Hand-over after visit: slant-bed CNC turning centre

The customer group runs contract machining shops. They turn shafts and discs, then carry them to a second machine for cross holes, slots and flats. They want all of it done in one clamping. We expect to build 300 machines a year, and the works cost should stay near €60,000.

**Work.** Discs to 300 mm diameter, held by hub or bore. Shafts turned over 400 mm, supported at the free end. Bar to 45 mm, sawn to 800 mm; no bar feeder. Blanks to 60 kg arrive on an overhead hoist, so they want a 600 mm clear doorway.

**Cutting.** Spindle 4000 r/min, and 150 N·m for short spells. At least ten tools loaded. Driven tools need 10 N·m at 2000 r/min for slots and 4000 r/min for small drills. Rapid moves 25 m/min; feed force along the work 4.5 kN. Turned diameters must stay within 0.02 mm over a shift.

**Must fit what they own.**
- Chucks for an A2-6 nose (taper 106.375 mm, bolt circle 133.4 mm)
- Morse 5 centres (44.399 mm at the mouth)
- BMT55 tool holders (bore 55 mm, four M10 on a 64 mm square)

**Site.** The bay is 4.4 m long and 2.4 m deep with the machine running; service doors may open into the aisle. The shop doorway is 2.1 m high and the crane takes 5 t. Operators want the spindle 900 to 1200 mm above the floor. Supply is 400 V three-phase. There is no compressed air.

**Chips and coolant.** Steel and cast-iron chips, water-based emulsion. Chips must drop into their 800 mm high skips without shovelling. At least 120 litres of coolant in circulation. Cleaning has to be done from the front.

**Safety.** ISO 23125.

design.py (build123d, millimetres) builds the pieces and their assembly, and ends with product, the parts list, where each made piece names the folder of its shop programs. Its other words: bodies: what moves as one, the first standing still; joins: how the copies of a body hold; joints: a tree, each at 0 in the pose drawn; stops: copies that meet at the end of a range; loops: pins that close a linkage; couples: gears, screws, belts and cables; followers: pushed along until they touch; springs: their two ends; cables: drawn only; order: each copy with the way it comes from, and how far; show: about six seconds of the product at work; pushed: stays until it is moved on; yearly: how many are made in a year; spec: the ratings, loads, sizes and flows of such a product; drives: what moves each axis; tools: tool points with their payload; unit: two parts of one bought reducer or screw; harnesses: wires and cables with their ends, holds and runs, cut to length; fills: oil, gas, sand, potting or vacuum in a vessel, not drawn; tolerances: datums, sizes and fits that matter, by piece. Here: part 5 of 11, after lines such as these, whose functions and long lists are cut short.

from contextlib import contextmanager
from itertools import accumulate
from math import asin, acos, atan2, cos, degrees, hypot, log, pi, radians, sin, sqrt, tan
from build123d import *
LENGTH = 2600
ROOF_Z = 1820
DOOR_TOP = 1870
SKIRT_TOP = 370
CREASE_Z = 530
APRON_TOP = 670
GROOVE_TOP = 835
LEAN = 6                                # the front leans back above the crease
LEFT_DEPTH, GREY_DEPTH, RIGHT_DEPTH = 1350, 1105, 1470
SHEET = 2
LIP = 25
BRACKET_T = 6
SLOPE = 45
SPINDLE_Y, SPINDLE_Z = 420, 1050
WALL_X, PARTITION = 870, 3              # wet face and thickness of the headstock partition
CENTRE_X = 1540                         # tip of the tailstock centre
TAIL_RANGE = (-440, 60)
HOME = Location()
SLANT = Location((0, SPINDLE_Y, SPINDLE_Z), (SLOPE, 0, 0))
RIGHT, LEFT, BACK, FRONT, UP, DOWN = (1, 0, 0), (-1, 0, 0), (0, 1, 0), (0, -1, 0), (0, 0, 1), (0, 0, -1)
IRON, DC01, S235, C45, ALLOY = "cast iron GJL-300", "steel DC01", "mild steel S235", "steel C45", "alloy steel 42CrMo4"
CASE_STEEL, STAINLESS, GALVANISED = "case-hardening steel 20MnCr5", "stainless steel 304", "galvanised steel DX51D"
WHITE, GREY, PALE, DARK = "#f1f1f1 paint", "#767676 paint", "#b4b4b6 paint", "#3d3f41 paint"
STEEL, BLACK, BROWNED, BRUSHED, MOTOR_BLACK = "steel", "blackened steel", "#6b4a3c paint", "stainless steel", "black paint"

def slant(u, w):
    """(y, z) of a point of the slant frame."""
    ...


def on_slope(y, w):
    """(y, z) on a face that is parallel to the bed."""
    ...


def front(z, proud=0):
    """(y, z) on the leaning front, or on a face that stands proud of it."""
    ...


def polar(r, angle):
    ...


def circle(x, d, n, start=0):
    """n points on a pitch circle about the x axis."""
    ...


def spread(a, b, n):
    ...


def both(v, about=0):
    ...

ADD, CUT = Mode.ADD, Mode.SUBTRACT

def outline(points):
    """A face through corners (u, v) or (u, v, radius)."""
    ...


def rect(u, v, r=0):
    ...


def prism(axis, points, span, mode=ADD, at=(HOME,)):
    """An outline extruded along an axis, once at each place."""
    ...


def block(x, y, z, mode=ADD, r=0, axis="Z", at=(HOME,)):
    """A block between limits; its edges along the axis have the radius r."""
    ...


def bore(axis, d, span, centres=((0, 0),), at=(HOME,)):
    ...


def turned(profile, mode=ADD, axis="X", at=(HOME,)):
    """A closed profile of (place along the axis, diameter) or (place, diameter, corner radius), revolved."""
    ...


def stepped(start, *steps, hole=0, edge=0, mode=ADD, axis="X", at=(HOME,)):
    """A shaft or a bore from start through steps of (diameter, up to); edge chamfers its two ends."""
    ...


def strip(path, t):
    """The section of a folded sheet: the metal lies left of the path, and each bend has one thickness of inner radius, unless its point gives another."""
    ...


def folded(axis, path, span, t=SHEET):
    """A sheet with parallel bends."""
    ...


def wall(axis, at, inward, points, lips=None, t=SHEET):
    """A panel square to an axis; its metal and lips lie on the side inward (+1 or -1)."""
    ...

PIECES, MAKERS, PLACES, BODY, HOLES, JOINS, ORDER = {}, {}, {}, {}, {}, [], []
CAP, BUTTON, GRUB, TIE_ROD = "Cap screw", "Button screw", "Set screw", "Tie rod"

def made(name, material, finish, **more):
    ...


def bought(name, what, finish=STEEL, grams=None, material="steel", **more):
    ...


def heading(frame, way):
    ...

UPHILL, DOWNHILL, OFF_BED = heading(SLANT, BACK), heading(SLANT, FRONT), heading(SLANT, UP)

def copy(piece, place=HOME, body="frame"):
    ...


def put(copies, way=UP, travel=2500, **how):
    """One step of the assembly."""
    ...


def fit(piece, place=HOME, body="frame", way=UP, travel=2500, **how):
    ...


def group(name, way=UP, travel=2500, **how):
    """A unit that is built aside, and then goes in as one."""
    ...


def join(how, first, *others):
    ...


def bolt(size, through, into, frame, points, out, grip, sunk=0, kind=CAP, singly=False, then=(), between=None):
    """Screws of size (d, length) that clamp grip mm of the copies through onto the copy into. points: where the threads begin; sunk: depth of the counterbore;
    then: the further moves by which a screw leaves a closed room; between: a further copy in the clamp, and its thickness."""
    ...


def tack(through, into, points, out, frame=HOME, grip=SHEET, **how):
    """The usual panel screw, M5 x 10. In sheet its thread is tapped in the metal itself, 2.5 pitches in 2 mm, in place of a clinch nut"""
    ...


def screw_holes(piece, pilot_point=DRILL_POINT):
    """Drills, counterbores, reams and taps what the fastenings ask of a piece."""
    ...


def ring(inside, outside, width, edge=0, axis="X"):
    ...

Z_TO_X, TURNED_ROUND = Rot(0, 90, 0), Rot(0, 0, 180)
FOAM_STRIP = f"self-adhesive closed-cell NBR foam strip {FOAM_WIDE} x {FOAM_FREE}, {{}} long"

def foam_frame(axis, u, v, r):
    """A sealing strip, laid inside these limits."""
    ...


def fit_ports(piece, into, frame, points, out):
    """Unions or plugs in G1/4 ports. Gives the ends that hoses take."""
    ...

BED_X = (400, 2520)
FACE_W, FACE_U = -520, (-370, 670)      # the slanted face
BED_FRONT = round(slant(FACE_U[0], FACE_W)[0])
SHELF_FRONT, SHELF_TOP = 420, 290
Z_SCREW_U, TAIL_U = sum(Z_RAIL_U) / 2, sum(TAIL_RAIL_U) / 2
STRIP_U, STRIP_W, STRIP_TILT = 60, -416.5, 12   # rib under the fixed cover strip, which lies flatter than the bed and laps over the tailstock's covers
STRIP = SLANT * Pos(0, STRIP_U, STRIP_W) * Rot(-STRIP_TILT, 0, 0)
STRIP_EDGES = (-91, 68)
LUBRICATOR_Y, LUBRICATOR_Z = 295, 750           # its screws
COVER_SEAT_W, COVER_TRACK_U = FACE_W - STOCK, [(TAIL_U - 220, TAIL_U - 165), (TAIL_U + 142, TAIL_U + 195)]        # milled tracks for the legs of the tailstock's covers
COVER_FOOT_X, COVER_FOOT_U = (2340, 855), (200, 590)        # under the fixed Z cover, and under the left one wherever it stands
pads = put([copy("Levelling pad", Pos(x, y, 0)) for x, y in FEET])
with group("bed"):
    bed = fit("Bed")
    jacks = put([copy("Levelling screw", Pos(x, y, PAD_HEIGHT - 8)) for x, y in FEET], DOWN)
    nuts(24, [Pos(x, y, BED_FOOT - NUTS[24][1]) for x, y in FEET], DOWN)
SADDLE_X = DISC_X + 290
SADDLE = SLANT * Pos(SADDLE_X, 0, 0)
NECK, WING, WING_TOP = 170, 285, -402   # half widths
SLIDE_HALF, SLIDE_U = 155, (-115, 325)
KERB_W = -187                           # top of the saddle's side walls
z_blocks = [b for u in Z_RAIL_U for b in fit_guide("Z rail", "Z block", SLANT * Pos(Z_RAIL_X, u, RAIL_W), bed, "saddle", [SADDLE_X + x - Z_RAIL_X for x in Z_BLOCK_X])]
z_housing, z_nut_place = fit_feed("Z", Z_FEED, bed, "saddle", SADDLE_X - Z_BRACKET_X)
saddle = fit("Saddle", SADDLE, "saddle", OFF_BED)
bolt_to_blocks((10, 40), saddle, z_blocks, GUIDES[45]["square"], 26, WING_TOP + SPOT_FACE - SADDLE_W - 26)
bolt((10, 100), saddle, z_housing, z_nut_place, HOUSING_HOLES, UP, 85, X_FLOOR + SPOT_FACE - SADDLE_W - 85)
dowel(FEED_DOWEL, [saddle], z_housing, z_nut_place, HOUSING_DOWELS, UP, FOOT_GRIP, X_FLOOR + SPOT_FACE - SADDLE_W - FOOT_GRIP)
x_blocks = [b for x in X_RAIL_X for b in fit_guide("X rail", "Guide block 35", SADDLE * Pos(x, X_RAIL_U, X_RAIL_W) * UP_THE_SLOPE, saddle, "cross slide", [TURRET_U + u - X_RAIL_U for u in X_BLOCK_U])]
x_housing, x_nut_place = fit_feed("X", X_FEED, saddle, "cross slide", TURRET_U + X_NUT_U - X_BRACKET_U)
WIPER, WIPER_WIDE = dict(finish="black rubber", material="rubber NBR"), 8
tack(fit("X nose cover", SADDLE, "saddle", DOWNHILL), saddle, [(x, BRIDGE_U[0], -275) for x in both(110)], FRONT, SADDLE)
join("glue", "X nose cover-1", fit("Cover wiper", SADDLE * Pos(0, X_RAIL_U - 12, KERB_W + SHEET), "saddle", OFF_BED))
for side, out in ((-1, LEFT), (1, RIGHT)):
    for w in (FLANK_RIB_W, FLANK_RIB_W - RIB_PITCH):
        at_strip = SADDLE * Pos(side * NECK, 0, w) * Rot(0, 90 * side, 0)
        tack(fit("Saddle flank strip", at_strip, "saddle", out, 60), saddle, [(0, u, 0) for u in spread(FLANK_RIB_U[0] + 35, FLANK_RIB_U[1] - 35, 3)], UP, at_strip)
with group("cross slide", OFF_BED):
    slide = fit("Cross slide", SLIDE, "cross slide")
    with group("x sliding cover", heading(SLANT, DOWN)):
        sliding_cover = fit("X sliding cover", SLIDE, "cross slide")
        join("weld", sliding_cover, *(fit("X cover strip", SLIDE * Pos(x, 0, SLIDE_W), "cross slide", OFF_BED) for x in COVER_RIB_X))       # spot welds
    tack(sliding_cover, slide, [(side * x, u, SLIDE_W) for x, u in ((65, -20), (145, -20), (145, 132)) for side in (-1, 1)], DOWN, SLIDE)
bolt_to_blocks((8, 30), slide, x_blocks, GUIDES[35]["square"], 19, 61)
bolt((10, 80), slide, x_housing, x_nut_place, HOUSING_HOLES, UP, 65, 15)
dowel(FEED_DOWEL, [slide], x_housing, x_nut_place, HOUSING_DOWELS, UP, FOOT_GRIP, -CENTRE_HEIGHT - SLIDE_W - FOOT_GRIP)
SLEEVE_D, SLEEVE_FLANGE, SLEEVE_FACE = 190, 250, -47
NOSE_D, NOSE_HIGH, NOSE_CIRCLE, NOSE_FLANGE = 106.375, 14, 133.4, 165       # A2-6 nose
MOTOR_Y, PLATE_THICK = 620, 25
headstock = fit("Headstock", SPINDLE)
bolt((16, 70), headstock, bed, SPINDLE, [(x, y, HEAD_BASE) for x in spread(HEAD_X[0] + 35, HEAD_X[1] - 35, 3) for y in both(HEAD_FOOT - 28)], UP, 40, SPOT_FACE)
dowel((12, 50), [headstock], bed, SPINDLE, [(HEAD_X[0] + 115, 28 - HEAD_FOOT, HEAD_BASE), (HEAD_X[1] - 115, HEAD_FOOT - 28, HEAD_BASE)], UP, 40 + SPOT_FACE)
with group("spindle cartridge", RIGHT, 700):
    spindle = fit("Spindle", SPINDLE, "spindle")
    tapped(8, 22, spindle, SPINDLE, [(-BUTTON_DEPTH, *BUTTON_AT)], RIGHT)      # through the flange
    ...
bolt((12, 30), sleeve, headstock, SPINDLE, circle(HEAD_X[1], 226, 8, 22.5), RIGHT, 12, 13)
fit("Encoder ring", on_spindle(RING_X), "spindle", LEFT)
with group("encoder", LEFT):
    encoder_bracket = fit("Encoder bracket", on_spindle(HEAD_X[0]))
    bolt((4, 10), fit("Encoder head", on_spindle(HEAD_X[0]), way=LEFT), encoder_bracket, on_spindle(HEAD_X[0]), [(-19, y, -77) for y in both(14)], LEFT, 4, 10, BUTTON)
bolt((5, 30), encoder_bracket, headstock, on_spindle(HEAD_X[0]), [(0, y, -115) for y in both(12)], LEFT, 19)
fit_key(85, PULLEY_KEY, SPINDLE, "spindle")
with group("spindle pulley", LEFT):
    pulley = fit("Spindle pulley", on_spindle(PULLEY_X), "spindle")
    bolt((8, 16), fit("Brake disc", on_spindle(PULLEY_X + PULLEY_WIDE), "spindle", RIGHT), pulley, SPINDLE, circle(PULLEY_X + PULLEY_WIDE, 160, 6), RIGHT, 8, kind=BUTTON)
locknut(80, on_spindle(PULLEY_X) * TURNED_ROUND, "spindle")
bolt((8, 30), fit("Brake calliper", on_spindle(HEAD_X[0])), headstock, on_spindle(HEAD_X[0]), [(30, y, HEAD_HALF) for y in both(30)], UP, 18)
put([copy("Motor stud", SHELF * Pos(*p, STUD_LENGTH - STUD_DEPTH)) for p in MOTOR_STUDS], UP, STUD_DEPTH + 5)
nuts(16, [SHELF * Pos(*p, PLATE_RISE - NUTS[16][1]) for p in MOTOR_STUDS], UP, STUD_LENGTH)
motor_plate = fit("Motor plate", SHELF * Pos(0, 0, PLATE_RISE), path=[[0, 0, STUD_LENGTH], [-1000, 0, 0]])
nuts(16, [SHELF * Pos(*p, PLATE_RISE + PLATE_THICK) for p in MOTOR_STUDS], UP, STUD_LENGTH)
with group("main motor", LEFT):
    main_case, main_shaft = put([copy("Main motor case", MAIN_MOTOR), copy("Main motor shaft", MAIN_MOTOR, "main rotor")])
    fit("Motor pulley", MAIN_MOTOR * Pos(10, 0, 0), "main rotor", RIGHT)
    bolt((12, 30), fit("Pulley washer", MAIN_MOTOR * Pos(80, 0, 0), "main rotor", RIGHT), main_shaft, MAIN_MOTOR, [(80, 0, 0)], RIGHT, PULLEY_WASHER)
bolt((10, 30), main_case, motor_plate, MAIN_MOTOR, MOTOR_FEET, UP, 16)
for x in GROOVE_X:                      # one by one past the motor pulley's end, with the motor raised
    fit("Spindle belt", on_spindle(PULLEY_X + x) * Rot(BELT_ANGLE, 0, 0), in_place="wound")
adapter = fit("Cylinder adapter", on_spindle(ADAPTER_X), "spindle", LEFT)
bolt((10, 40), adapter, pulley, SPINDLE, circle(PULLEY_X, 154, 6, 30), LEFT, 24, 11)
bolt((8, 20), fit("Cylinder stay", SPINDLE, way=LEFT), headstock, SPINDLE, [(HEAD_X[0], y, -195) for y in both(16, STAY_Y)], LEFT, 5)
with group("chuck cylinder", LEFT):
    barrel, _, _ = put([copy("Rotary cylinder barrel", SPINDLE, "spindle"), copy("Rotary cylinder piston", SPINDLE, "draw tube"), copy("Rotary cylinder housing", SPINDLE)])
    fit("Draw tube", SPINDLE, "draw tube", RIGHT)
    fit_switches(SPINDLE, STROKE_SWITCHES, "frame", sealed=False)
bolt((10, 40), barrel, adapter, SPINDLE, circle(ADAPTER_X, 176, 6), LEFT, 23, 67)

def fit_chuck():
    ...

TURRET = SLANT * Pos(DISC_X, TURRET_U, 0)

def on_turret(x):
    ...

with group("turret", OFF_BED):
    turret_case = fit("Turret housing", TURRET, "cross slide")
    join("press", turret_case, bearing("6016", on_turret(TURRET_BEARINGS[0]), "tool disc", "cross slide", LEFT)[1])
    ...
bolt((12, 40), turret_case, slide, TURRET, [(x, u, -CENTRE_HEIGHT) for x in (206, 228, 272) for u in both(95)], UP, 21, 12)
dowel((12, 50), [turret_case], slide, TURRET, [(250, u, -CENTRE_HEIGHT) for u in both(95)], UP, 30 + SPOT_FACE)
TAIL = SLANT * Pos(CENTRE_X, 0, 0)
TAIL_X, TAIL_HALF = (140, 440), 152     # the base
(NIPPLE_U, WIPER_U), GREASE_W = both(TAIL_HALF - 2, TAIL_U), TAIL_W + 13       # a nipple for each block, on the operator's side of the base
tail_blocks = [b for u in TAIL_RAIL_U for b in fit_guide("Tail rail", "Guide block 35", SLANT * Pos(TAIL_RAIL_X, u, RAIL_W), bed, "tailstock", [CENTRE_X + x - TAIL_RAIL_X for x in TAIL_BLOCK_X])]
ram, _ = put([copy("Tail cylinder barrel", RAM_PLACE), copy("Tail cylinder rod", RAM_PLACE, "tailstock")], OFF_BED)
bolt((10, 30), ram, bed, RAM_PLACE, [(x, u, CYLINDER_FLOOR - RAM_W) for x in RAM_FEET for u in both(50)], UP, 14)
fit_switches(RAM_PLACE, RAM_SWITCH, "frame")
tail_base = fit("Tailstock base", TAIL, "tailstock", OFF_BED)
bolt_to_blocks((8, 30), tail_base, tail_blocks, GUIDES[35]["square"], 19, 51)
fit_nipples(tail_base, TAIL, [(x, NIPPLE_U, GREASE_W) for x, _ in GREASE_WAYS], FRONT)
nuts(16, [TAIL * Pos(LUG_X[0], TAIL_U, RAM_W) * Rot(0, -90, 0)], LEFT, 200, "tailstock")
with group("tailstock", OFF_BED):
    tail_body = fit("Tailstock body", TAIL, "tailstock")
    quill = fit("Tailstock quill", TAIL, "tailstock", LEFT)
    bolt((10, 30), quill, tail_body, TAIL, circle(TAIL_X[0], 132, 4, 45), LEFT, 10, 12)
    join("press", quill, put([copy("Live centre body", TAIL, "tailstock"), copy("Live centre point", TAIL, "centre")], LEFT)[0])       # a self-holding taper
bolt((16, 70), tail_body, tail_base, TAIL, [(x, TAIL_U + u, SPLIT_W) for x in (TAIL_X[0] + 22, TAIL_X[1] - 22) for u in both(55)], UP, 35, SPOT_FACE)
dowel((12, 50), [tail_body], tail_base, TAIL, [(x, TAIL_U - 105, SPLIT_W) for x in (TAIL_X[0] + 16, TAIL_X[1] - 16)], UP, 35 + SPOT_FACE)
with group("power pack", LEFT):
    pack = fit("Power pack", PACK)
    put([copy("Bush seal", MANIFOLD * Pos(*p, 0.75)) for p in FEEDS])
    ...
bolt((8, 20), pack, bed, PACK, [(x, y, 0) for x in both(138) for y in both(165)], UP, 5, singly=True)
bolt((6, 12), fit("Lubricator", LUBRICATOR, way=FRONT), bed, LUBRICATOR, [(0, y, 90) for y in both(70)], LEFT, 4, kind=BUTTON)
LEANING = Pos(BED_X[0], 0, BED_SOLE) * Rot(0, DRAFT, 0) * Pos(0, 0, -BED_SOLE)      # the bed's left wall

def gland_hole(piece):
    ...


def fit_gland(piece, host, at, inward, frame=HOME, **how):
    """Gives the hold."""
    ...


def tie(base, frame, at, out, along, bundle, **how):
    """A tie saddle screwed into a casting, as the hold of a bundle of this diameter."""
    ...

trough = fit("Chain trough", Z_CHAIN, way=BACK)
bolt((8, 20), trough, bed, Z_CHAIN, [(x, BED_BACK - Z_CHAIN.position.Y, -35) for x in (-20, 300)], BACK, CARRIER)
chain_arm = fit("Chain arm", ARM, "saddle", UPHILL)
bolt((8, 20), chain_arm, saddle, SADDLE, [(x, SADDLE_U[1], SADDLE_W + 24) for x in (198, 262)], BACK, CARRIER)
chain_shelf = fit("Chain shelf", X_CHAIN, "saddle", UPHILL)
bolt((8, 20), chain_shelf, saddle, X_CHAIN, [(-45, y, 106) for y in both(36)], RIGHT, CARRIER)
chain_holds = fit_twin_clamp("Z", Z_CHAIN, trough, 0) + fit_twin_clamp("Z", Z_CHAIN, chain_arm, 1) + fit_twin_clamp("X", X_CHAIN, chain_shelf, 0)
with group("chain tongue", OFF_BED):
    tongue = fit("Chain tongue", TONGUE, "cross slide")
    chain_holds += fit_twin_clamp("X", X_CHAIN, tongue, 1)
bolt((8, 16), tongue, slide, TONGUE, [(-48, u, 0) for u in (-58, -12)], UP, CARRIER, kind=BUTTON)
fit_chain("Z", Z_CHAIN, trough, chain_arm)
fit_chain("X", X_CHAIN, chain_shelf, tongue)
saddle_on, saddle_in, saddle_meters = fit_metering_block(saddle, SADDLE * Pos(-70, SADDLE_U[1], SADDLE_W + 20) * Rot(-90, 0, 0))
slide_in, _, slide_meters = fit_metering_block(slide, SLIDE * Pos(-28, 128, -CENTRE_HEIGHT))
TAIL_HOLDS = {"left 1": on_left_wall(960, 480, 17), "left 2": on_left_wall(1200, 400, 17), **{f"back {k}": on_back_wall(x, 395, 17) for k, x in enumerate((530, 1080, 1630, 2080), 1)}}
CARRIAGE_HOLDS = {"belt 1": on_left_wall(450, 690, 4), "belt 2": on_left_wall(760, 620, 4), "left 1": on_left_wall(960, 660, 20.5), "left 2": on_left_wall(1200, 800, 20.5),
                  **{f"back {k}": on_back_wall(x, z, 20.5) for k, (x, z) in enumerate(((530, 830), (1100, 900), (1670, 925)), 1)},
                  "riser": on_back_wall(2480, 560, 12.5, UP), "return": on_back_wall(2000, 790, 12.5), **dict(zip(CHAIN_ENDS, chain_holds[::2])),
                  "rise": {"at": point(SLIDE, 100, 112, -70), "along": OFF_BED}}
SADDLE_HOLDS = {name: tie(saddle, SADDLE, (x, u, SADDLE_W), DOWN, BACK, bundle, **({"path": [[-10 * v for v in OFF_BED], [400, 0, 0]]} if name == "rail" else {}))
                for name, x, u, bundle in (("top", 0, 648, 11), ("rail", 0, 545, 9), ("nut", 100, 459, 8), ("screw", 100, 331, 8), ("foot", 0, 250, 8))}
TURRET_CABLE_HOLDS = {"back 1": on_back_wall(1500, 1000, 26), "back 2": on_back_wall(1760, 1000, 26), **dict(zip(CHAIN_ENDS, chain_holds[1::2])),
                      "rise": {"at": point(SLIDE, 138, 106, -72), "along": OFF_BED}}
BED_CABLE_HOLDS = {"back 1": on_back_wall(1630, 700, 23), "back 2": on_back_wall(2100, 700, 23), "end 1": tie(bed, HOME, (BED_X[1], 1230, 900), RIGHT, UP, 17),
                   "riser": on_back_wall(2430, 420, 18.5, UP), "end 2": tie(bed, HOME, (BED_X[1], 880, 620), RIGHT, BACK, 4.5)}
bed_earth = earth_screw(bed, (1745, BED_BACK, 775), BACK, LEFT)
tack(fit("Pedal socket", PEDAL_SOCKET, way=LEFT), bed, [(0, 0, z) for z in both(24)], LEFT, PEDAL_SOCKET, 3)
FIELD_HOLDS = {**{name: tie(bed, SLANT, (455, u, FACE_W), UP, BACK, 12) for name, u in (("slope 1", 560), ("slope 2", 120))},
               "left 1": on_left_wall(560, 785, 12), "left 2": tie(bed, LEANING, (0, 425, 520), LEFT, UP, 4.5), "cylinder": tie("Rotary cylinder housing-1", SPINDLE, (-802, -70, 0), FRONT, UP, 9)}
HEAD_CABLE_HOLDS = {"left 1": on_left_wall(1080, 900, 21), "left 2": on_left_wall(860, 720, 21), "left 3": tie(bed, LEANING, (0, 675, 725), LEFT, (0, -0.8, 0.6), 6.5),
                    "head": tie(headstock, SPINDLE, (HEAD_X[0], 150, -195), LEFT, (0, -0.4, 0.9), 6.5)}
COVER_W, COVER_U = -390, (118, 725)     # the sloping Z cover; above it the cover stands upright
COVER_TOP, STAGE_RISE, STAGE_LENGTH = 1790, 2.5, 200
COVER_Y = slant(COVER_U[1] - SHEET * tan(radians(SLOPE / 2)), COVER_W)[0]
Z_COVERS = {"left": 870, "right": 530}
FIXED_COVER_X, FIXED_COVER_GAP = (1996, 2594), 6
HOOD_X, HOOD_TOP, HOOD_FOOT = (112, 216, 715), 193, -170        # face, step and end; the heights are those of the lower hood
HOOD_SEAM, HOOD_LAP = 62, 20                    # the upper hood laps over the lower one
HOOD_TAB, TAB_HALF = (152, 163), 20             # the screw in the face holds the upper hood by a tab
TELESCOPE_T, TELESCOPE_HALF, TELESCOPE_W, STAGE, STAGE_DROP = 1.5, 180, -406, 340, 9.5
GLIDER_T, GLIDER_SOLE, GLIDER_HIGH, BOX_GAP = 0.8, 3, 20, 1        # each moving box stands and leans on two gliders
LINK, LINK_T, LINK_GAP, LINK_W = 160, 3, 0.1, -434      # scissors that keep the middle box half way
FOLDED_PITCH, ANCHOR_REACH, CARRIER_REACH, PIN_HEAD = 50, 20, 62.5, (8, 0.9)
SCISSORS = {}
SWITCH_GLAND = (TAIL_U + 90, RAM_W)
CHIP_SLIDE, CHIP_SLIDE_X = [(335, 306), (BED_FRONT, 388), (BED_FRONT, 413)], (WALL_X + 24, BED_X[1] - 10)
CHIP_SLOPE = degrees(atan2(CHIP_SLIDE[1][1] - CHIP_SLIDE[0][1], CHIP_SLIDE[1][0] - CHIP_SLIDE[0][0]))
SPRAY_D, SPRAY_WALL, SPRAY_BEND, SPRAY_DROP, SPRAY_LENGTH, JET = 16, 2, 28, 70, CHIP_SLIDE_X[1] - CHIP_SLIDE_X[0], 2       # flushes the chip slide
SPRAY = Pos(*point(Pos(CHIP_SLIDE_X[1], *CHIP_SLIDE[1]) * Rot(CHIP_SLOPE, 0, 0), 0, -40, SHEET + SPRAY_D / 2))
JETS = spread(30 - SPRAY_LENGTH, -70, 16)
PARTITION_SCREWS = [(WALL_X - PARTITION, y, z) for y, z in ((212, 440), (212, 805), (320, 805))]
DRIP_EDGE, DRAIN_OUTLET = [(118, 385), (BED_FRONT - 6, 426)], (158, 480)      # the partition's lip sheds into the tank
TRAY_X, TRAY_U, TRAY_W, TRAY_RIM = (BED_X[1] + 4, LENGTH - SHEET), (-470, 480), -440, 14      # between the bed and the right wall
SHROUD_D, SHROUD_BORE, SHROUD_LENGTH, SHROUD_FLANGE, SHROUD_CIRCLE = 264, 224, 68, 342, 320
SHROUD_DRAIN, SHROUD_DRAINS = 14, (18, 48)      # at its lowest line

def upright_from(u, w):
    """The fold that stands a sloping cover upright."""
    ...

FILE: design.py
@bought("Tailstock wiper", "bond-on way wiper 12 x 6, 300 long", **WIPER)
def make_tailstock_wiper():
    with BuildPart() as part:                                   # closes the base against the cover strip's edge
        prism("X", [(0, -8), (3, -8), (5.5, -3), (5.5, 1), (0, 4)], TAIL_X)
    return part.part


@made("Cover strip", STAINLESS, BRUSHED)
def make_cover_strip():
    with BuildPart() as part:
        block((WALL_X, BED_X[1] - 0.5), STRIP_EDGES, (-SHEET, 0))
        for x in (WALL_X, BED_X[1]):                            # round the collars of the telescopic covers
            block(both(5, x), (STRIP_EDGES[0], -67), (-SHEET, 0), CUT)
        screw_holes("Cover strip")
    return part.part


@made("Partition", DC01, WHITE)
def make_partition():
    sill, corner = GROOVE_TOP + 66, ROOF_Z - 30
    low = TAIL_U - TELESCOPE_HALF - 8
    with BuildPart() as part:
        wall("X", 0, -1, [(COVER_Y - 4, ROOF_Z - SHEET), (175, ROOF_Z - SHEET), (175, corner), front(corner, -4), front(sill, -4), (DRIP_EDGE[0][0], sill), *DRIP_EDGE,
                          slant(low, FACE_W + 4), slant(-2, FACE_W + 4), *(slant(u, STRIP_W - 1 - (u - STRIP_U) * tan(radians(STRIP_TILT))) for u in (-2, COVER_U[0] - 4)),
                          slant(COVER_U[0] - 4, COVER_W + 4), on_slope(COVER_Y - 4, COVER_W + 4)],
             {0: 30, 6: [(-60, 32)]}, PARTITION)
        bore("X", gland_hole("Drain outlet"), (-PARTITION, 0), [DRAIN_OUTLET])
        bore("X", SLEEVE_FLANGE + 6, (-PARTITION, 0), [(SPINDLE_Y, SPINDLE_Z)])       # passes the spindle cartridge
        screw_holes("Partition")
    return part.part


@made("Chuck shroud", DC01, WHITE)
def make_chuck_shroud():
    with BuildPart() as part:
        revolve(outline(strip([(0, SHROUD_FLANGE / 2), (0, SHROUD_D / 2 - SHEET), (SHROUD_LENGTH - SHEET, SHROUD_D / 2 - SHEET), (SHROUD_LENGTH - SHEET, SHROUD_BORE / 2)], SHEET)), Axis.X)
        bore("Z", SHROUD_DRAIN, (-SHROUD_D / 2 - 1, 5 - SHROUD_D / 2), [(x, 0) for x in SHROUD_DRAINS])
        screw_holes("Chuck shroud")
    return part.part


@made("Splash ring", "rubber NBR", "grey rubber")
def make_splash_ring():
    """Lies under the shroud and on the labyrinth cap, and keeps the headstock's side dry"""
    with BuildPart() as part:
        stepped(0, (SHROUD_FLANGE - 2, SHEET), hole=NOSE_FLANGE + 7)
        screw_holes("Splash ring")
    return part.part


@bought("Washer M6", "ISO7089 M6", "zinc steel")
def make_washer_m6():
    return ring(6.4, 12, 1.6, axis="Z")


@made("Z cover stage", STAINLESS, BRUSHED)
def make_z_cover_stage():
    w, top = COVER_W + STAGE_RISE, COVER_U[1] - STAGE_RISE * tan(radians(SLOPE / 2))
    with BuildPart() as part:
        wall("Z", w, -1, rect((0, STAGE_LENGTH), (COVER_U[0] - STAGE_RISE, top)), {0: 35, 2: upright_from(top, w)})
    return part.part


@made("Cover flange", STAINLESS, BRUSHED)
def make_cover_flange():
    with BuildPart() as part:
        prism("X", [slant(COVER_U[0], COVER_W + STAGE_RISE), (*on_slope(COVER_Y - STAGE_RISE, COVER_W + STAGE_RISE), SHEET), (COVER_Y - STAGE_RISE, COVER_TOP), (COVER_Y - 24, COVER_TOP),
                    on_slope(COVER_Y - 24, COVER_W + 24), slant(COVER_U[0], COVER_W + 24)], (0, 3))
        screw_holes("Cover flange")
    return part.part


def cover_line(rise):
    """Across a Z cover, so far off its wet face."""
    y = COVER_Y - rise
    return [slant(COVER_U[0] + 10, COVER_W + rise), (*on_slope(y, COVER_W + rise), 1), (y, COVER_TOP - 5)]


@bought("Stage wiper", "bond-on wiper strip 20 x 0.5, 1100 long", **WIPER)
def make_stage_wiper():
    with BuildPart() as part:
        folded("X", cover_line(0), (-19, 1), STAGE_RISE - SHEET)
    return part.part


@bought("Z cover wiper", "bond-on way wiper 12 x 4, 1100 long", **WIPER)
def make_z_cover_wiper():
    with BuildPart() as part:
        folded("X", cover_line(-FIXED_COVER_GAP), (-12, 0), FIXED_COVER_GAP - SHEET)
    return part.part


@made("Gap strip", "rubber NBR", "grey rubber")
def make_gap_strip():
    """Closes an upright Z cover against the saddle and its back cover"""
    with BuildPart() as part:
        prism("Y", [(0, 1295), (25, 1295), (25, COVER_TOP - 1), (-10, COVER_TOP - 1), (-10, 1712), (SHEET, 1712), (SHEET, 1400), (0, 1400)], both(SHEET / 2))
    return part.part


def box_half(step):
    return TELESCOPE_HALF - min(step, 1) * TELESCOPE_T - max(step - 1, 0) * (TELESCOPE_T + BOX_GAP)


@bought("Telescope glider", "self-adhesive PA6 glide angle 20 x 2.3, 330 long", "black plastic", material="PA6")
def make_telescope_glider():
    with BuildPart() as part:                                   # its sole runs on the bed's track, its back in the next box
        prism("X", [(-TELESCOPE_T, 0), (GLIDER_T, 0), (GLIDER_T, GLIDER_HIGH), (0, GLIDER_HIGH), (0, GLIDER_SOLE), (-TELESCOPE_T, GLIDER_SOLE)], both(STAGE / 2 - 5))
    return part.part


def telescope_box(name, span, step, back_lip, mouth_lip):
    """One box of the tailstock's telescopic cover; step counts inward from the collar."""
    half = box_half(step)
    top = TELESCOPE_W - min(step, 1) * TELESCOPE_T - max(step - 1, 0) * STAGE_DROP
    leg = top - COVER_SEAT_W - GLIDER_SOLE * (step > 1)
    with BuildPart() as part:
        wall("Z", top, -1, rect(span, both(half)), {0: leg, 2: leg, **({3: back_lip} if back_lip else {}), **({1: mouth_lip} if mouth_lip else {})}, TELESCOPE_T)
        if step == 3:                                           # the lip on the tailstock passes the cover strip's edge
            for side in (-1, 1):
                block((span[1] - 2 * TELESCOPE_T, span[1] + 2 * TELESCOPE_T), sorted((side * (TAIL_HALF - 2), side * half)), (top + TELESCOPE_T, 0), CUT)
        screw_holes(name)
    return part.part


CATCH, SCRAPER = [(-90, STAGE_DROP - TELESCOPE_T - 0.3)], STAGE_DROP - 0.3


@made("Telescope collar", STAINLESS, BRUSHED)
def make_telescope_collar():
    return telescope_box("Telescope collar", (0, 100), 0, [(-90, 55)], None)


@made("Telescope fixed box", STAINLESS, BRUSHED)
def make_telescope_fixed_box():
    return telescope_box("Telescope fixed box", (10, STAGE + 5), 1, None, SCRAPER)


@made("Telescope middle box", STAINLESS, BRUSHED)
def make_telescope_middle_box():
    return telescope_box("Telescope middle box", (-STAGE, 0), 2, CATCH, SCRAPER)


@made("Telescope inner box", STAINLESS, BRUSHED)
def make_telescope_inner_box():
    return telescope_box("Telescope inner box", (-STAGE - 5, 0), 3, CATCH, [(-90, 36)])


def scissor_flat(holes):
    with BuildPart() as part:
        block((-10, LINK * (len(holes) - 1) + 10), both(10), (-LINK_T, 0), r=10)
        for k, d in enumerate(holes):
            bore("Z", d, (-LINK_T, 0), [(k * LINK, 0)])
    return part.part


@made("Scissor link", STAINLESS, BRUSHED)
def make_scissor_link():
    return scissor_flat((8, 6))


@made("Scissor bar", STAINLESS, BRUSHED)
def make_scissor_bar():
    return scissor_flat((8, 6, 8))


@made("Scissor pin", "brass C260", "brass", set=True)
def make_scissor_pin(head=PIN_HEAD):
    """head: diameter and height of its riveted end."""
    neck = LINK_T + 2 * LINK_GAP
    with BuildPart() as part:
        stepped(-neck - 2, (19, -neck), (7.95, 0), (6, LINK_T), (head[0], LINK_T + head[1]), edge=0.2, axis="Z")
    return part.part


@made("Scissor boss", STAINLESS, BRUSHED)
def make_scissor_boss():
    high = TELESCOPE_W - 2 * TELESCOPE_T - 2 * STAGE_DROP - LINK_W
    with BuildPart() as part:
        turned([(0, 6), (0, 20), (high, 20), (high, 12), (LINK_T, 12), (LINK_T, 6)], axis="Z")
    return part.part


@made("Scissor anchor", STAINLESS, BRUSHED)
def make_scissor_anchor():
    with BuildPart() as part:
        wall("Z", 0, 1, rect((-ANCHOR_REACH, 10), both(12)), {3: TELESCOPE_W - 2 * TELESCOPE_T - LINK_W}, LINK_T)
        bore("Z", 6, (0, LINK_T))
    return part.part


@made("Scissor carrier", STAINLESS, BRUSHED)
def make_scissor_carrier():
    drop = TELESCOPE_W - 2 * TELESCOPE_T - STAGE_DROP - LINK_W + 3 * (LINK_T + LINK_GAP)
    with BuildPart() as part:
        wall("Z", -LINK_T, 1, [(-CARRIER_REACH, -55), (12, -55, 10), (12, 12, 10), (-14, 12), (-50, -22), (-CARRIER_REACH, -22)], {5: drop}, LINK_T)
        bore("Z", 8, (-LINK_T, 0))
    return part.part


def fit_scissors(side, place, first, pitch, boxes):
    """first: place of the fixed pivot along the cover; pitch: from pivot to pivot as drawn."""
    angle = degrees(acos(pitch / 2 / LINK))
    level = lambda k: Pos(0, 0, -k * (LINK_T + LINK_GAP))
    pivots = [place * Pos(first + k * pitch / 2, sign * polar(LINK, angle)[1], LINK_W) for k, sign in enumerate((0, 1, 0, -1, 0))]
    SCISSORS[side], below, under = pivots, heading(SLANT, DOWN), Pos(0, 0, -LINK_GAP)
    pin = lambda host, k, depth: join("stake", host, fit("Scissor pin", pivots[k] * level(depth), BODY[host], below))
    with group(f"scissors {side}", below):
        ends = put([copy("Scissor anchor", pivots[0]), copy("Scissor boss", pivots[4], "tailstock")])
        links = [fit("Scissor link", pivots[k] * under * Rot(0, 0, turn), f"{name} {side}", below) for name, k, turn in (("first link", 0, angle), ("last link", 4, angle + 180))]
        for end, k in zip(ends, (0, 4)):
            pin(end, k, 0)
        bar = fit("Scissor bar", pivots[1] * level(1) * under * Rot(0, 0, -angle), f"scissor bar {side}", below)
        for link, k in zip(links, (1, 3)):
            pin(link, k, 1)
        middle = fit("Scissor carrier", pivots[2] * level(2) * under, BODY[boxes[1]], below)
        pin(bar, 2, 2)
    for box, piece in zip(boxes, (ends[0], middle, ends[1])):
        join("weld", box, piece)


@made("Bed end plate", S235, DARK)
def make_bed_end_plate():
    with BuildPart() as part:
        block((0, 3), (TAIL_U - TELESCOPE_HALF, COVER_U[0] - 10), (FACE_W - 65, TELESCOPE_W + 55), r=8, axis="X")
        bore("X", gland_hole("Switch gland"), (0, 3), [SWITCH_GLAND])
        screw_holes("Bed end plate")
    return part.part


@made("Chip slide", STAINLESS, BRUSHED)
def make_chip_slide():
    with BuildPart() as part:
        folded("X", CHIP_SLIDE, CHIP_SLIDE_X)
        screw_holes("Chip slide")
    return part.part


@made("Drip tray", DC01, GREY)
def make_drip_tray():
    with BuildPart() as part:
        wall("Z", TRAY_W, 1, rect(TRAY_X, TRAY_U), {0: [(30, 90)], 1: TRAY_RIM, 3: TRAY_RIM})
    return part.part


@made("Spray pipe", STAINLESS, BRUSHED)
def make_spray_pipe():
    with BuildPart() as part:
        with BuildLine() as path:
            FilletPolyline((-SPRAY_LENGTH, 0, 0), (SPRAY_BEND, 0, 0), (SPRAY_BEND, 0, -SPRAY_DROP), radius=SPRAY_BEND)
        with BuildSketch(Plane.YZ.offset(-SPRAY_LENGTH)):
            Circle(SPRAY_D / 2)
            Circle(SPRAY_D / 2 - SPRAY_WALL, mode=CUT)
        sweep(path=path.line)
        bore("Y", JET, (-SPRAY_D, 0), [(x, 0) for x in JETS], [Rot(CHIP_SLOPE, 0, 0)])
        screw_holes("Spray pipe")
    return part.part


tack(fit("Saddle back cover", SADDLE, "saddle", OFF_BED), saddle, [(-NECK, u, KERB_W - 85) for u in (620, 780)], LEFT, SADDLE)
tack("Saddle back cover-1", saddle, [(NECK, u, KERB_W - 85) for u in (620, 780)], RIGHT, SADDLE)
with group("turret hood", OFF_BED):
    hood = fit("Turret hood", TURRET, "cross slide")
    hood_face = fit("Turret hood face", on_turret(HOOD_X[0]), "cross slide", DOWNHILL)
    join("weld", hood, hood_face)
tack(hood, slide, [(x, SLIDE_U[0], -145) for x in (250, 335, 420)], FRONT, TURRET)
motor_hood = fit("Motor hood", TURRET, "cross slide", OFF_BED)
tack(motor_hood, hood, [(x, HOOD_SEAM + HOOD_LAP / 2, HOOD_TOP) for x in spread(204, 664, 3)], UP, TURRET)
tack(hood_face, motor_hood, [(HOOD_X[0] + SHEET, *HOOD_TAB)], LEFT, TURRET)
cover_feet, cover_rests = ([SLANT * Pos(x, u, COVER_SEAT_W) for u in COVER_FOOT_U] for x in COVER_FOOT_X)
with group("fixed cover", RIGHT):
    fixed_cover = fit("Z cover fixed", SLANT * Pos(FIXED_COVER_X[0], 0, 0))
    join("weld", fixed_cover, *(fit("Cover foot", place, way=heading(SLANT, DOWN)) for place in cover_feet))        # spot welds
for k, place in enumerate(cover_feet, 1):
    bolt((8, 16), f"Cover foot-{k}", bed, place, [(x, -22, 0) for x in both(100)], UP, 4, kind=BUTTON, singly=True, then=[[600, 0, 0]])
for k, place in enumerate(cover_rests, 1):
    with group(f"cover rest {k}", OFF_BED, 300):
        rest = fit("Cover foot", place)
        join("glue", rest, fit("Cover glide", place * Pos(0, 25, COVER_W - SHEET - COVER_SEAT_W), way=OFF_BED))
    bolt((8, 16), rest, bed, place, [(x, -22, 0) for x in both(100)], UP, 4, kind=BUTTON, singly=True, then=[[150 * v for v in OFF_BED], [0, 0, 1500]])
for side, sign, out in (("left", -1, LEFT), ("right", 1, RIGHT)):
    with group(f"z cover {side}", out):
        z_cover_copy = fit(f"Z cover {side}", SADDLE * Pos(sign * NECK, 0, 0), "saddle")
        if side == "right":
            join("glue", z_cover_copy, fit("Z cover wiper", Pos(SADDLE_X + NECK + Z_COVERS[side], 0, 0), "saddle", heading(SLANT, DOWN)))
    tack(z_cover_copy, saddle, [(sign * NECK, u, COVER_W + 15) for u in (170, 400, 630)], out, SADDLE, singly=True)
    join("glue", z_cover_copy, fit("Gap strip", Pos(SADDLE_X + sign * NECK, COVER_Y - SHEET / 2, 0) * Rot(0, 0, 90 - 90 * sign), "saddle", UP))
partition = fit("Partition", Pos(WALL_X, 0, 0), path=[[235, 0, 0], [0, -1500, 1500]])
bolt((8, 16), partition, bed, HOME, PARTITION_SCREWS[1:], RIGHT, PARTITION, kind=BUTTON)
DRAIN_HOLDS = {"pedestal": tie(bed, LEANING, (-18, LUBRICATOR_Y - 70, 510), LEFT, BACK, 22)}
fit_gland("Drain outlet", partition, (WALL_X, *DRAIN_OUTLET), LEFT)
with group("z cover stage", path=[[0, -40, 0], [70, 0, 0], [0, 0, 1500]]):
    cover_flange = fit("Cover flange", Pos(WALL_X, 0, 0))
    stage = fit("Z cover stage", SLANT * Pos(WALL_X, 0, 0), way=RIGHT)
    join("weld", cover_flange, stage)
    join("glue", stage, fit("Stage wiper", Pos(WALL_X + STAGE_LENGTH, 0, 0), way=RIGHT))
tack(cover_flange, partition, [*[(WALL_X, *slant(u, COVER_W + 14)) for u in (160, 380, 560)], *[(WALL_X, COVER_Y - 14, z) for z in (1400, 1740)]], RIGHT, grip=3, singly=True)
SHROUD = Pos(WALL_X, SPINDLE_Y, SPINDLE_Z)
splash_ring = fit("Splash ring", SHROUD, way=RIGHT, travel=200)
shroud = fit("Chuck shroud", SHROUD * Pos(SHEET, 0, 0), way=RIGHT, travel=200)

put([copy("Washer M6", SHROUD * Pos(*p) * Z_TO_X) for p in circle(2 * SHEET, SHROUD_CIRCLE, 8)], RIGHT, 200)
bolt((6, 12), shroud, partition, SHROUD, circle(0, SHROUD_CIRCLE, 8), RIGHT, 2 * SHEET + 1.6, kind=BUTTON, singly=True, between=(splash_ring, SHEET))
fit_chuck()


def fit_moving_box(piece, step, place, body, side):
    with group(f"{piece.lower()} {side}", OFF_BED):
        box = fit(piece, place, body)
        for turn in (HOME, TURNED_ROUND):
            at_leg = place * Pos(-STAGE / 2, 0, COVER_SEAT_W) * turn * Pos(0, box_half(step), 0)
            join("glue", box, fit("Telescope glider", at_leg, body, heading(at_leg, BACK), 20))
    return box


def fit_telescope(side, place, holder, reach, closing, **way_in):
    middle, pitch = (reach + STAGE + 5) / 2, FOLDED_PITCH + closing / 2
    with group(f"telescope {side}", **way_in):
        inner_box = fit_moving_box("Telescope inner box", 3, place * Pos(reach, 0, 0), "tailstock", side)
        middle_box = fit_moving_box("Telescope middle box", 2, place * Pos(middle, 0, 0), f"telescope {side}", side)
        with group(f"fixed box {side}", OFF_BED):
            fixed_box = fit("Telescope fixed box", place)
            collar = fit("Telescope collar", place, way=OFF_BED)
            join("weld", fixed_box, collar)                     # spot welds
        fit_scissors(side, place, middle - STAGE + CARRIER_REACH - pitch, pitch, (fixed_box, middle_box, inner_box))
        for k, (box, mouth) in enumerate(((fixed_box, STAGE + 5), (middle_box, middle)), 1):
            at_lip = place * Plane((mouth, 0, TELESCOPE_W - TELESCOPE_T - k * STAGE_DROP + WIPER_WIDE), x_dir=BACK, z_dir=RIGHT).location
            join("glue", box, fit("Cover wiper", at_lip, BODY[box], OFF_BED))
    if holder == partition:
        bolt((5, 16), [collar, partition], bed, place, [(-PARTITION, u, TELESCOPE_W + 35) for u in (-130, 0, 130)], RIGHT, TELESCOPE_T + PARTITION)
    else:
        tack(collar, holder, [(0, u, TELESCOPE_W + 35) for u in (-130, 0, 130)], RIGHT, place, TELESCOPE_T)
    tack(inner_box, tail_base, [(reach, u, -399) for u in both(70)], LEFT, place, TELESCOPE_T)


fit_telescope("left", SLANT * Pos(WALL_X, TAIL_U, 0), partition, CENTRE_X + TAIL_X[0] - WALL_X, -TAIL_RANGE[0],
              path=[[6 * v for v in OFF_BED], [0, -100, 0], [0, 0, -4], [0, -2500, 0]])      # it is lifted over the partition's lip
bolt((8, 16), partition, bed, HOME, PARTITION_SCREWS[:1], RIGHT, PARTITION, kind=BUTTON)       # once the collar has passed
tack(fit("Cover strip", STRIP, way=RIGHT), bed, [(x, 0, -SHEET) for x in (1090, 1170, 1600, 2050, 2450)], UP, STRIP, singly=True)
join("glue", tail_base, fit("Tailstock wiper", TAIL * Pos(0, WIPER_U, -398), "tailstock", RIGHT))
end_plate = fit("Bed end plate", SLANT * Pos(BED_X[1], 0, 0), way=RIGHT)
bolt((8, 16), end_plate, bed, SLANT, [(BED_X[1], u, FACE_W - 45) for u in (-290, 70)], RIGHT, 3, kind=BUTTON)
BED_CABLE_HOLDS["end plate"] = fit_gland("Switch gland", end_plate, (BED_X[1] + 3, *SWITCH_GLAND), LEFT, SLANT)
fit_telescope("right", SLANT * Pos(BED_X[1], TAIL_U, 0) * TURNED_ROUND, end_plate, BED_X[1] - CENTRE_X - TAIL_X[1], TAIL_RANGE[1],
              path=[[26 * v for v in DOWNHILL], [70 * v for v in OFF_BED], [0, -2500, 0]])      # it slides under the strip's lap
with group("chip slide", path=[[9, 0, 0], [0, -1500, 0]]):
    chip_slide, spray_pipe = fit("Chip slide"), fit("Spray pipe", SPRAY)
    join("weld", spray_pipe, chip_slide)                        # stitched between the jets
    fit_ports("Port plug", spray_pipe, SPRAY, [(-SPRAY_LENGTH, 0, 0)], LEFT)        # taken out to rod the pipe
tack(chip_slide, bed, [(x, BED_FRONT, 403) for x in spread(930, 2480, 4)], FRONT)


# ================================================================ enclosure
# FACE is the frame of the leaning front: y inward, z up the lean from the crease.
FACE = Location((0, 0, CREASE_Z), (-LEAN, 0, 0))
EAVES = ROOF_Z - SHEET
WALL_FOOT, WALL_NOTCH = 190, 190
POST_X, JAMB_X = 158, 960
DOOR_X, COLUMN_X, PROUD = (935, 1655), (1658, 2100), 50
DOOR_FOOT, DOOR_BACK, ROOF_OPENING = APRON_TOP + 3, 720, 640
RETURN = 30                             # the front right panel wraps so far round the corner
COVER_NOTCH = (1120, 1250)              # the Z covers pass the lips of the right end here
APRON_DEPTH, GROOVE_Y, SILL_Z = 112, 90, 895
DRIP_Y = 66                             # the door's foot sheds through slots in the apron into the tank
NICHE_Z, NICHE_DEPTH = (1040, 1735), 70
SIDE_GLANDS, BACK_GLANDS = [(1428, z) for z in (1000, 760, 1700)], [(179, z) for z in (980, 1186)]       # where the cables leave the cabinet
ROOF_DUCT_X, ROOF_DUCT, ROOF_SLOT_Y = 1960, (60, 45), (1320, 1420)      # the cables' way over the roof and through the column
COLUMN_GLAND, NICHE_GLAND, PENDANT_GLAND = (ROOF_DUCT_X, 1845), (1850, 111), (40, 220)
STEP_X = 1180                           # where the rear wall steps out for the X motor
GAUGES = [(75, 736), (75, 617)]
BOX_Y, BOX_TOP, BOX_DEPTH = (390, 850), 740, 150
SERVICE_Y, SERVICE_Z = (215, 870), (790, 1700)
HATCH_Y, HATCH_Z = (880, 1335), (283, 870)                  # behind the motor box: the power pack is filled here, and comes out
ACCESS_Y, ACCESS_Z = (175, 585), (1020, 1710)
GRIP_Y, GRIP_Z, GRIP_PITCH = (240, 520), 1412, 100
BEACON_X, BEACON_Y, BEACON_Z = 2410, 245, 1788
WINDOW_X, WINDOW_Z = (1185, 1480), (1005, 1685)
HANDLE_X, HANDLE_PITCH = 1580, 600
TRACK_X, TRACK_Z, TRACK_Y = (165, 1655), 862, 675           # door guides in the groove and on the roof
RAIL_SCREWS = [(x, 0, 0) for x in spread(45, 1425, 7)]
GUARD_T, STAY_T = 3, 4                  # door and track hold a thrown jaw: class B3 of ISO 23125
TRACK_STAY_Y, TRACK_LIP = 212, 20       # the track is tied back to the bed, and its lip keeps the door's hangers captive
CARRIAGE_X, CARRIAGE_LENGTH, CARRIAGE_TOP = (DOOR_X[0] + 90, DOOR_X[1] - 90), 100, 28
LEVEL_TOP, LEVEL_FOOT = [(90 - LEAN, LIP)], [(90 + LEAN, LIP + 5)]


def up_face(z, proud=0):
    return (z - CREASE_Z) / cos(radians(LEAN)) - proud * tan(radians(LEAN))


def slots(axis, span, u, v, rows, pitch):
    """A column of vent slots."""
    prism(axis, rect(u, (v, v + 6), 3), span, CUT, [Pos(0, 0, k * pitch) for k in range(rows)])


@made("Left wall", DC01, WHITE)
def make_left_wall():
    with BuildPart() as part:
        wall("X", 0, 1, [(WALL_NOTCH, WALL_FOOT), (LEFT_DEPTH, WALL_FOOT), (LEFT_DEPTH, EAVES), front(EAVES), (0, CREASE_Z), (0, SKIRT_TOP), (WALL_NOTCH, SKIRT_TOP)], {1: LIP, 2: LIP})
        block((0, LIP + 5), (0, front(EAVES)[0] + 6), (EAVES - 5, EAVES), CUT)
        block((0, SHEET), (MOTOR_Y - 150, MOTOR_Y + 150), (SHELF_TOP + 15, BOX_TOP - 30), CUT, 20, "X")
        block((0, SHEET), SERVICE_Y, SERVICE_Z, CUT, 3, "X")
        block((0, SHEET), (HATCH_Y[0] + 22, HATCH_Y[1] - 22), (HATCH_Z[0] + 12, HATCH_Z[1] - 12), CUT, 15, "X")
        screw_holes("Left wall")
    return part.part


@made("Pack hatch", DC01, WHITE)
def make_pack_hatch():
    with BuildPart() as part:
        block((-SHEET, 0), HATCH_Y, HATCH_Z, r=12, axis="X")
        for y in both(80, sum(HATCH_Y) / 2):                    # air for the oil cooler
            slots("X", (-SHEET, 0), both(60, y), 400, 12, 18)
        screw_holes("Pack hatch")
    return part.part


@made("Corner post", DC01, WHITE)
def make_corner_post():
    with BuildPart() as part:
        wall("Y", 0, 1, rect((SHEET, POST_X), (0, up_face(EAVES))), {0: [(LEAN, CREASE_Z - SKIRT_TOP)], 1: 80})
        bore("Y", 69, (0, SHEET), [(x, up_face(z)) for x, z in GAUGES])
        screw_holes("Corner post")
    return part.part


GAUGE = "panel pressure gauge 63, 0 to 60 bar, G1/4 at the back"


@bought("Gauge", GAUGE, "chrome", 260)
def make_gauge():
    with BuildPart() as part:
        stepped(-45, (13.16, -28), (68, 0), (92, 2), (72, 16), edge=1.5)
        stepped(11, (62, 13), (59, 16), mode=CUT)
        screw_holes("Gauge")
    return part.part


@bought("Gauge dial", GAUGE, "white plastic", material="PC")
def make_gauge_dial():
    with BuildPart() as part:
        stepped(11, (62, 13), (8, 15))
        block((12.6, 13), both(0.5), (22, 28), CUT, at=[Rot(a, 0, 0) for a in spread(-135, 135, 13)])
        prism("X", [(-1.5, 0), (1.5, 0), (0.4, 21), (-0.4, 21)], (13, 14), at=[Rot(-20, 0, 0)])
    return part.part


@made("Motor box", DC01, WHITE)
def make_motor_box():
    side = [(90, BOX_DEPTH - SHEET), (-90, 22)]
    with BuildPart() as part:
        wall("X", -BOX_DEPTH, 1, rect(BOX_Y, (WALL_FOOT, BOX_TOP)), {0: BOX_DEPTH - 1, 1: side, 2: BOX_DEPTH - 1, 3: side})
        block((-BOX_DEPTH, SHEET - BOX_DEPTH), (MOTOR_Y - 17, MOTOR_Y + 17), (565, 685), CUT, 3, "X")
        for y in (MOTOR_Y - 130, MOTOR_Y + 10):                 # intake of the motor's fan
            slots("X", (-BOX_DEPTH, SHEET - BOX_DEPTH), (y, y + 120), 300, 12, 18)
        screw_holes("Motor box")
    return part.part


@bought("Pocket grip", "snap-in recessed grip 130 x 44", "black plastic", material="PA6")
def make_pocket_grip():
    with BuildPart() as part:
        block((-2, 0), both(22), both(65), r=6, axis="X")
        block((0, 18), both(16.9), both(59.9), r=3, axis="X")
        prism("Z", [(SHEET + 0.05, -17.5), (SHEET + 0.05, 17.5), (8, 16.8), (8, -16.8)], both(20))
        block((-2, 16.5), both(15.4), both(58.4), CUT, 2, "X")
    return part.part


@made("Front left panel", DC01, WHITE)
def make_front_left_panel():
    with BuildPart() as part:
        wall("Y", 0, 1, rect((POST_X, JAMB_X), (up_face(GROOVE_TOP), up_face(EAVES))), {1: LIP, 2: LEVEL_TOP, 3: LIP})
        block((JAMB_X - 6, JAMB_X), (0, LIP), (0, up_face(SILL_Z + 8)), CUT)        # the door's carriages pass here
        screw_holes("Front left panel")
    return part.part


@made("Door track", DC01, PALE)
def make_door_track():
    lip = front(SILL_Z)[0] + 4 + GUARD_T
    with BuildPart() as part:
        folded("X", [(lip, SILL_Z - TRACK_LIP), (lip, SILL_Z), (GROOVE_Y, SILL_Z), (GROOVE_Y, APRON_TOP), (APRON_DEPTH + 4, APRON_TOP)], (POST_X + 3, COLUMN_X[0]), GUARD_T)
        screw_holes("Door track")
    return part.part


@made("Track stay", S235, PALE)
def make_track_stay():
    y, low, end = GROOVE_Y + GUARD_T, APRON_TOP + 8, TRACK_STAY_Y + 16
    with BuildPart() as part:
        wall("X", 0, 1, [(y, low), (end, low, 8), (end, 785, 8), (end - 40, 785, 8), (y + 40, SILL_Z - 4, 8), (y, SILL_Z - 4)], {5: 55}, STAY_T)
        bore("Y", 14, (y, y + STAY_T), [(TRACK_X[0] + RAIL_SCREWS[3][0] - WALL_X, TRACK_Z)])
        screw_holes("Track stay")
    return part.part


APRON_BEND, APRON_CREASE = 5, 40        # inner radii that air bending in one wide die leaves
APRON = [(APRON_DEPTH, APRON_TOP), (*front(APRON_TOP), APRON_BEND), (0, CREASE_Z, APRON_CREASE), (0, SKIRT_TOP, APRON_BEND), (30, SKIRT_TOP)]


@made("Apron", DC01, WHITE)
def make_apron():
    with BuildPart() as part:
        folded("X", APRON, (POST_X, LENGTH))
        block(both(42), both(5, DRIP_Y + 2), both(5, APRON_TOP), CUT, 5, at=[Pos(x, 0, 0) for x in spread(DOOR_X[0] + 45, DOOR_X[1] - 45, 8)])
        screw_holes("Apron")
    return part.part


@made("Apron rib", DC01, WHITE)
def make_apron_rib():
    """Three stiffen the apron, and one closes its right end."""
    with BuildPart() as part:
        prism("X", [*strip(APRON, SHEET)[:len(APRON):-1], (APRON_DEPTH, SKIRT_TOP + SHEET)], (0, SHEET))
    return part.part


@made("Column face", DC01, GREY)
def make_column_face():
    back = PROUD - NICHE_DEPTH
    with BuildPart() as part:
        folded("X", [(DOOR_BACK + LIP, ROOF_Z + SHEET), (DOOR_BACK, ROOF_Z + SHEET), (DOOR_BACK, DOOR_TOP), front(DOOR_TOP, PROUD), front(NICHE_Z[1], PROUD), front(NICHE_Z[1], back),
                     front(NICHE_Z[0], back), front(NICHE_Z[0], PROUD), front(DOOR_FOOT, PROUD), front(DOOR_FOOT, 4)], (SHEET, COLUMN_X[1] - COLUMN_X[0] - SHEET))
        for axis, span, centre in (("Y", both(5, DOOR_BACK), COLUMN_GLAND), ("Z", both(5, NICHE_Z[1]), NICHE_GLAND)):
            bore(axis, gland_hole("Pendant gland"), span, [centre], [Pos(-COLUMN_X[0], 0, 0)])
        screw_holes("Column face")
    return part.part


def cheek(inner, top, r):
    return [(*front(DOOR_FOOT, PROUD), r), (*front(DOOR_TOP, PROUD), r), (DOOR_BACK, DOOR_TOP, r), (DOOR_BACK, top), front(top, inner), front(DOOR_FOOT, inner)]


@made("Column cheek", DC01, GREY)
def make_column_cheek():
    with BuildPart() as part:
        prism("X", cheek(-50, ROOF_Z, 2 * SHEET), (0, SHEET))
        screw_holes("Column cheek")
    return part.part


@made("Front right panel", DC01, GREY)
def make_front_right_panel():
    foot, notch, top, end = up_face(APRON_TOP), up_face(BEACON_Z), up_face(EAVES), LENGTH
    with BuildPart() as part:
        wall("Y", 0, 1, [(COLUMN_X[1], foot), (end, foot), (end, notch), (BEACON_X, notch), (BEACON_X, top), (COLUMN_X[1], top)], {0: LEVEL_FOOT, 1: [(90, RETURN), (90, LIP)], 4: LEVEL_TOP, 5: 50})
        block((COLUMN_X[1], COLUMN_X[1] + 4), (4, 60), (foot - 10, foot + 15), CUT)
        screw_holes("Front right panel")
    return part.part


@made("Right wall", DC01, GREY)
def make_right_wall():
    with BuildPart() as part:
        wall("X", 0, -1, [(APRON_DEPTH, SKIRT_TOP), (GREY_DEPTH, SKIRT_TOP), (GREY_DEPTH, EAVES), (BEACON_Y, EAVES), (BEACON_Y, BEACON_Z), front(BEACON_Z, -RETURN), front(APRON_TOP, -RETURN), (APRON_DEPTH, APRON_TOP)],
             {0: 50, 1: LIP, 2: LIP, 5: LIP})
        block((-LIP, 0), (0, front(APRON_TOP, -RETURN)[0] + 6), (APRON_TOP, APRON_TOP + 4), CUT)
        block((-LIP, -5), (GREY_DEPTH - 5, GREY_DEPTH), COVER_NOTCH, CUT)
        block((-SHEET, 0), (ACCESS_Y[0] + 22, ACCESS_Y[1] - 22), (ACCESS_Z[0] + 22, ACCESS_Z[1] - 22), CUT, 15, "X")
        screw_holes("Right wall")
    return part.part


@made("Access panel", DC01, GREY)
def make_access_panel():
    with BuildPart() as part:
        block((0, SHEET), ACCESS_Y, ACCESS_Z, r=22, axis="X")
        screw_holes("Access panel")
    return part.part


@bought("Access panel gasket", FOAM_STRIP.format(2100), "black rubber", material="foam")
def make_access_panel_gasket():
    with BuildPart() as part:
        add(foam_frame("X", ACCESS_Y, ACCESS_Z, 22))
        screw_holes("Access panel gasket")
    return part.part


@bought("Bow handle", "bow handle 10 x 100, 2 x M5", "chrome")
def make_bow_handle():
    with BuildPart() as part:
        with BuildLine() as path:
            FilletPolyline((0, 0, -GRIP_PITCH / 2), (42, 0, -GRIP_PITCH / 2), (42, 0, GRIP_PITCH / 2), (0, 0, GRIP_PITCH / 2), radius=12)
        with BuildSketch(Plane.YZ.shift_origin((0, 0, -GRIP_PITCH / 2))):
            Circle(5)
        sweep(path=path.line)
        screw_holes("Bow handle")
    return part.part


@bought("Status lamp", "LED corner status lamp, three colours, 24 V 4 W", "#19e07a plastic", 350, "PC")
def make_status_lamp():
    with BuildPart() as part:
        prism("X", [front(BEACON_Z + 0.5), (BEACON_Y - 0.5, BEACON_Z + 0.5), (BEACON_Y - 0.5, ROOF_Z), (*front(ROOF_Z), 3)], (BEACON_X + 0.5, LENGTH))
        block((BEACON_X + 10, LENGTH - 35), (BEACON_Y - 5, BEACON_Y + 28), (EAVES - 14, EAVES))
        screw_holes("Status lamp")
    return part.part


@made("Rear corner", DC01, WHITE)
def make_rear_corner():
    with BuildPart() as part:
        wall("X", 0, -1, rect((GREY_DEPTH, RIGHT_DEPTH), (SKIRT_TOP, EAVES)), {0: 50, 1: LIP, 2: LIP, 3: LIP})
        block((-LIP, -5), (GREY_DEPTH, GREY_DEPTH + 5), COVER_NOTCH, CUT)
        screw_holes("Rear corner")
    return part.part


@made("Wall bracket", S235, DARK)
def make_wall_bracket():
    with BuildPart() as part:
        folded("Y", [(LENGTH - BED_X[1] - 6, 0), (0, 0), (0, -80)], both(50), BRACKET_T)
        screw_holes("Wall bracket")
    return part.part
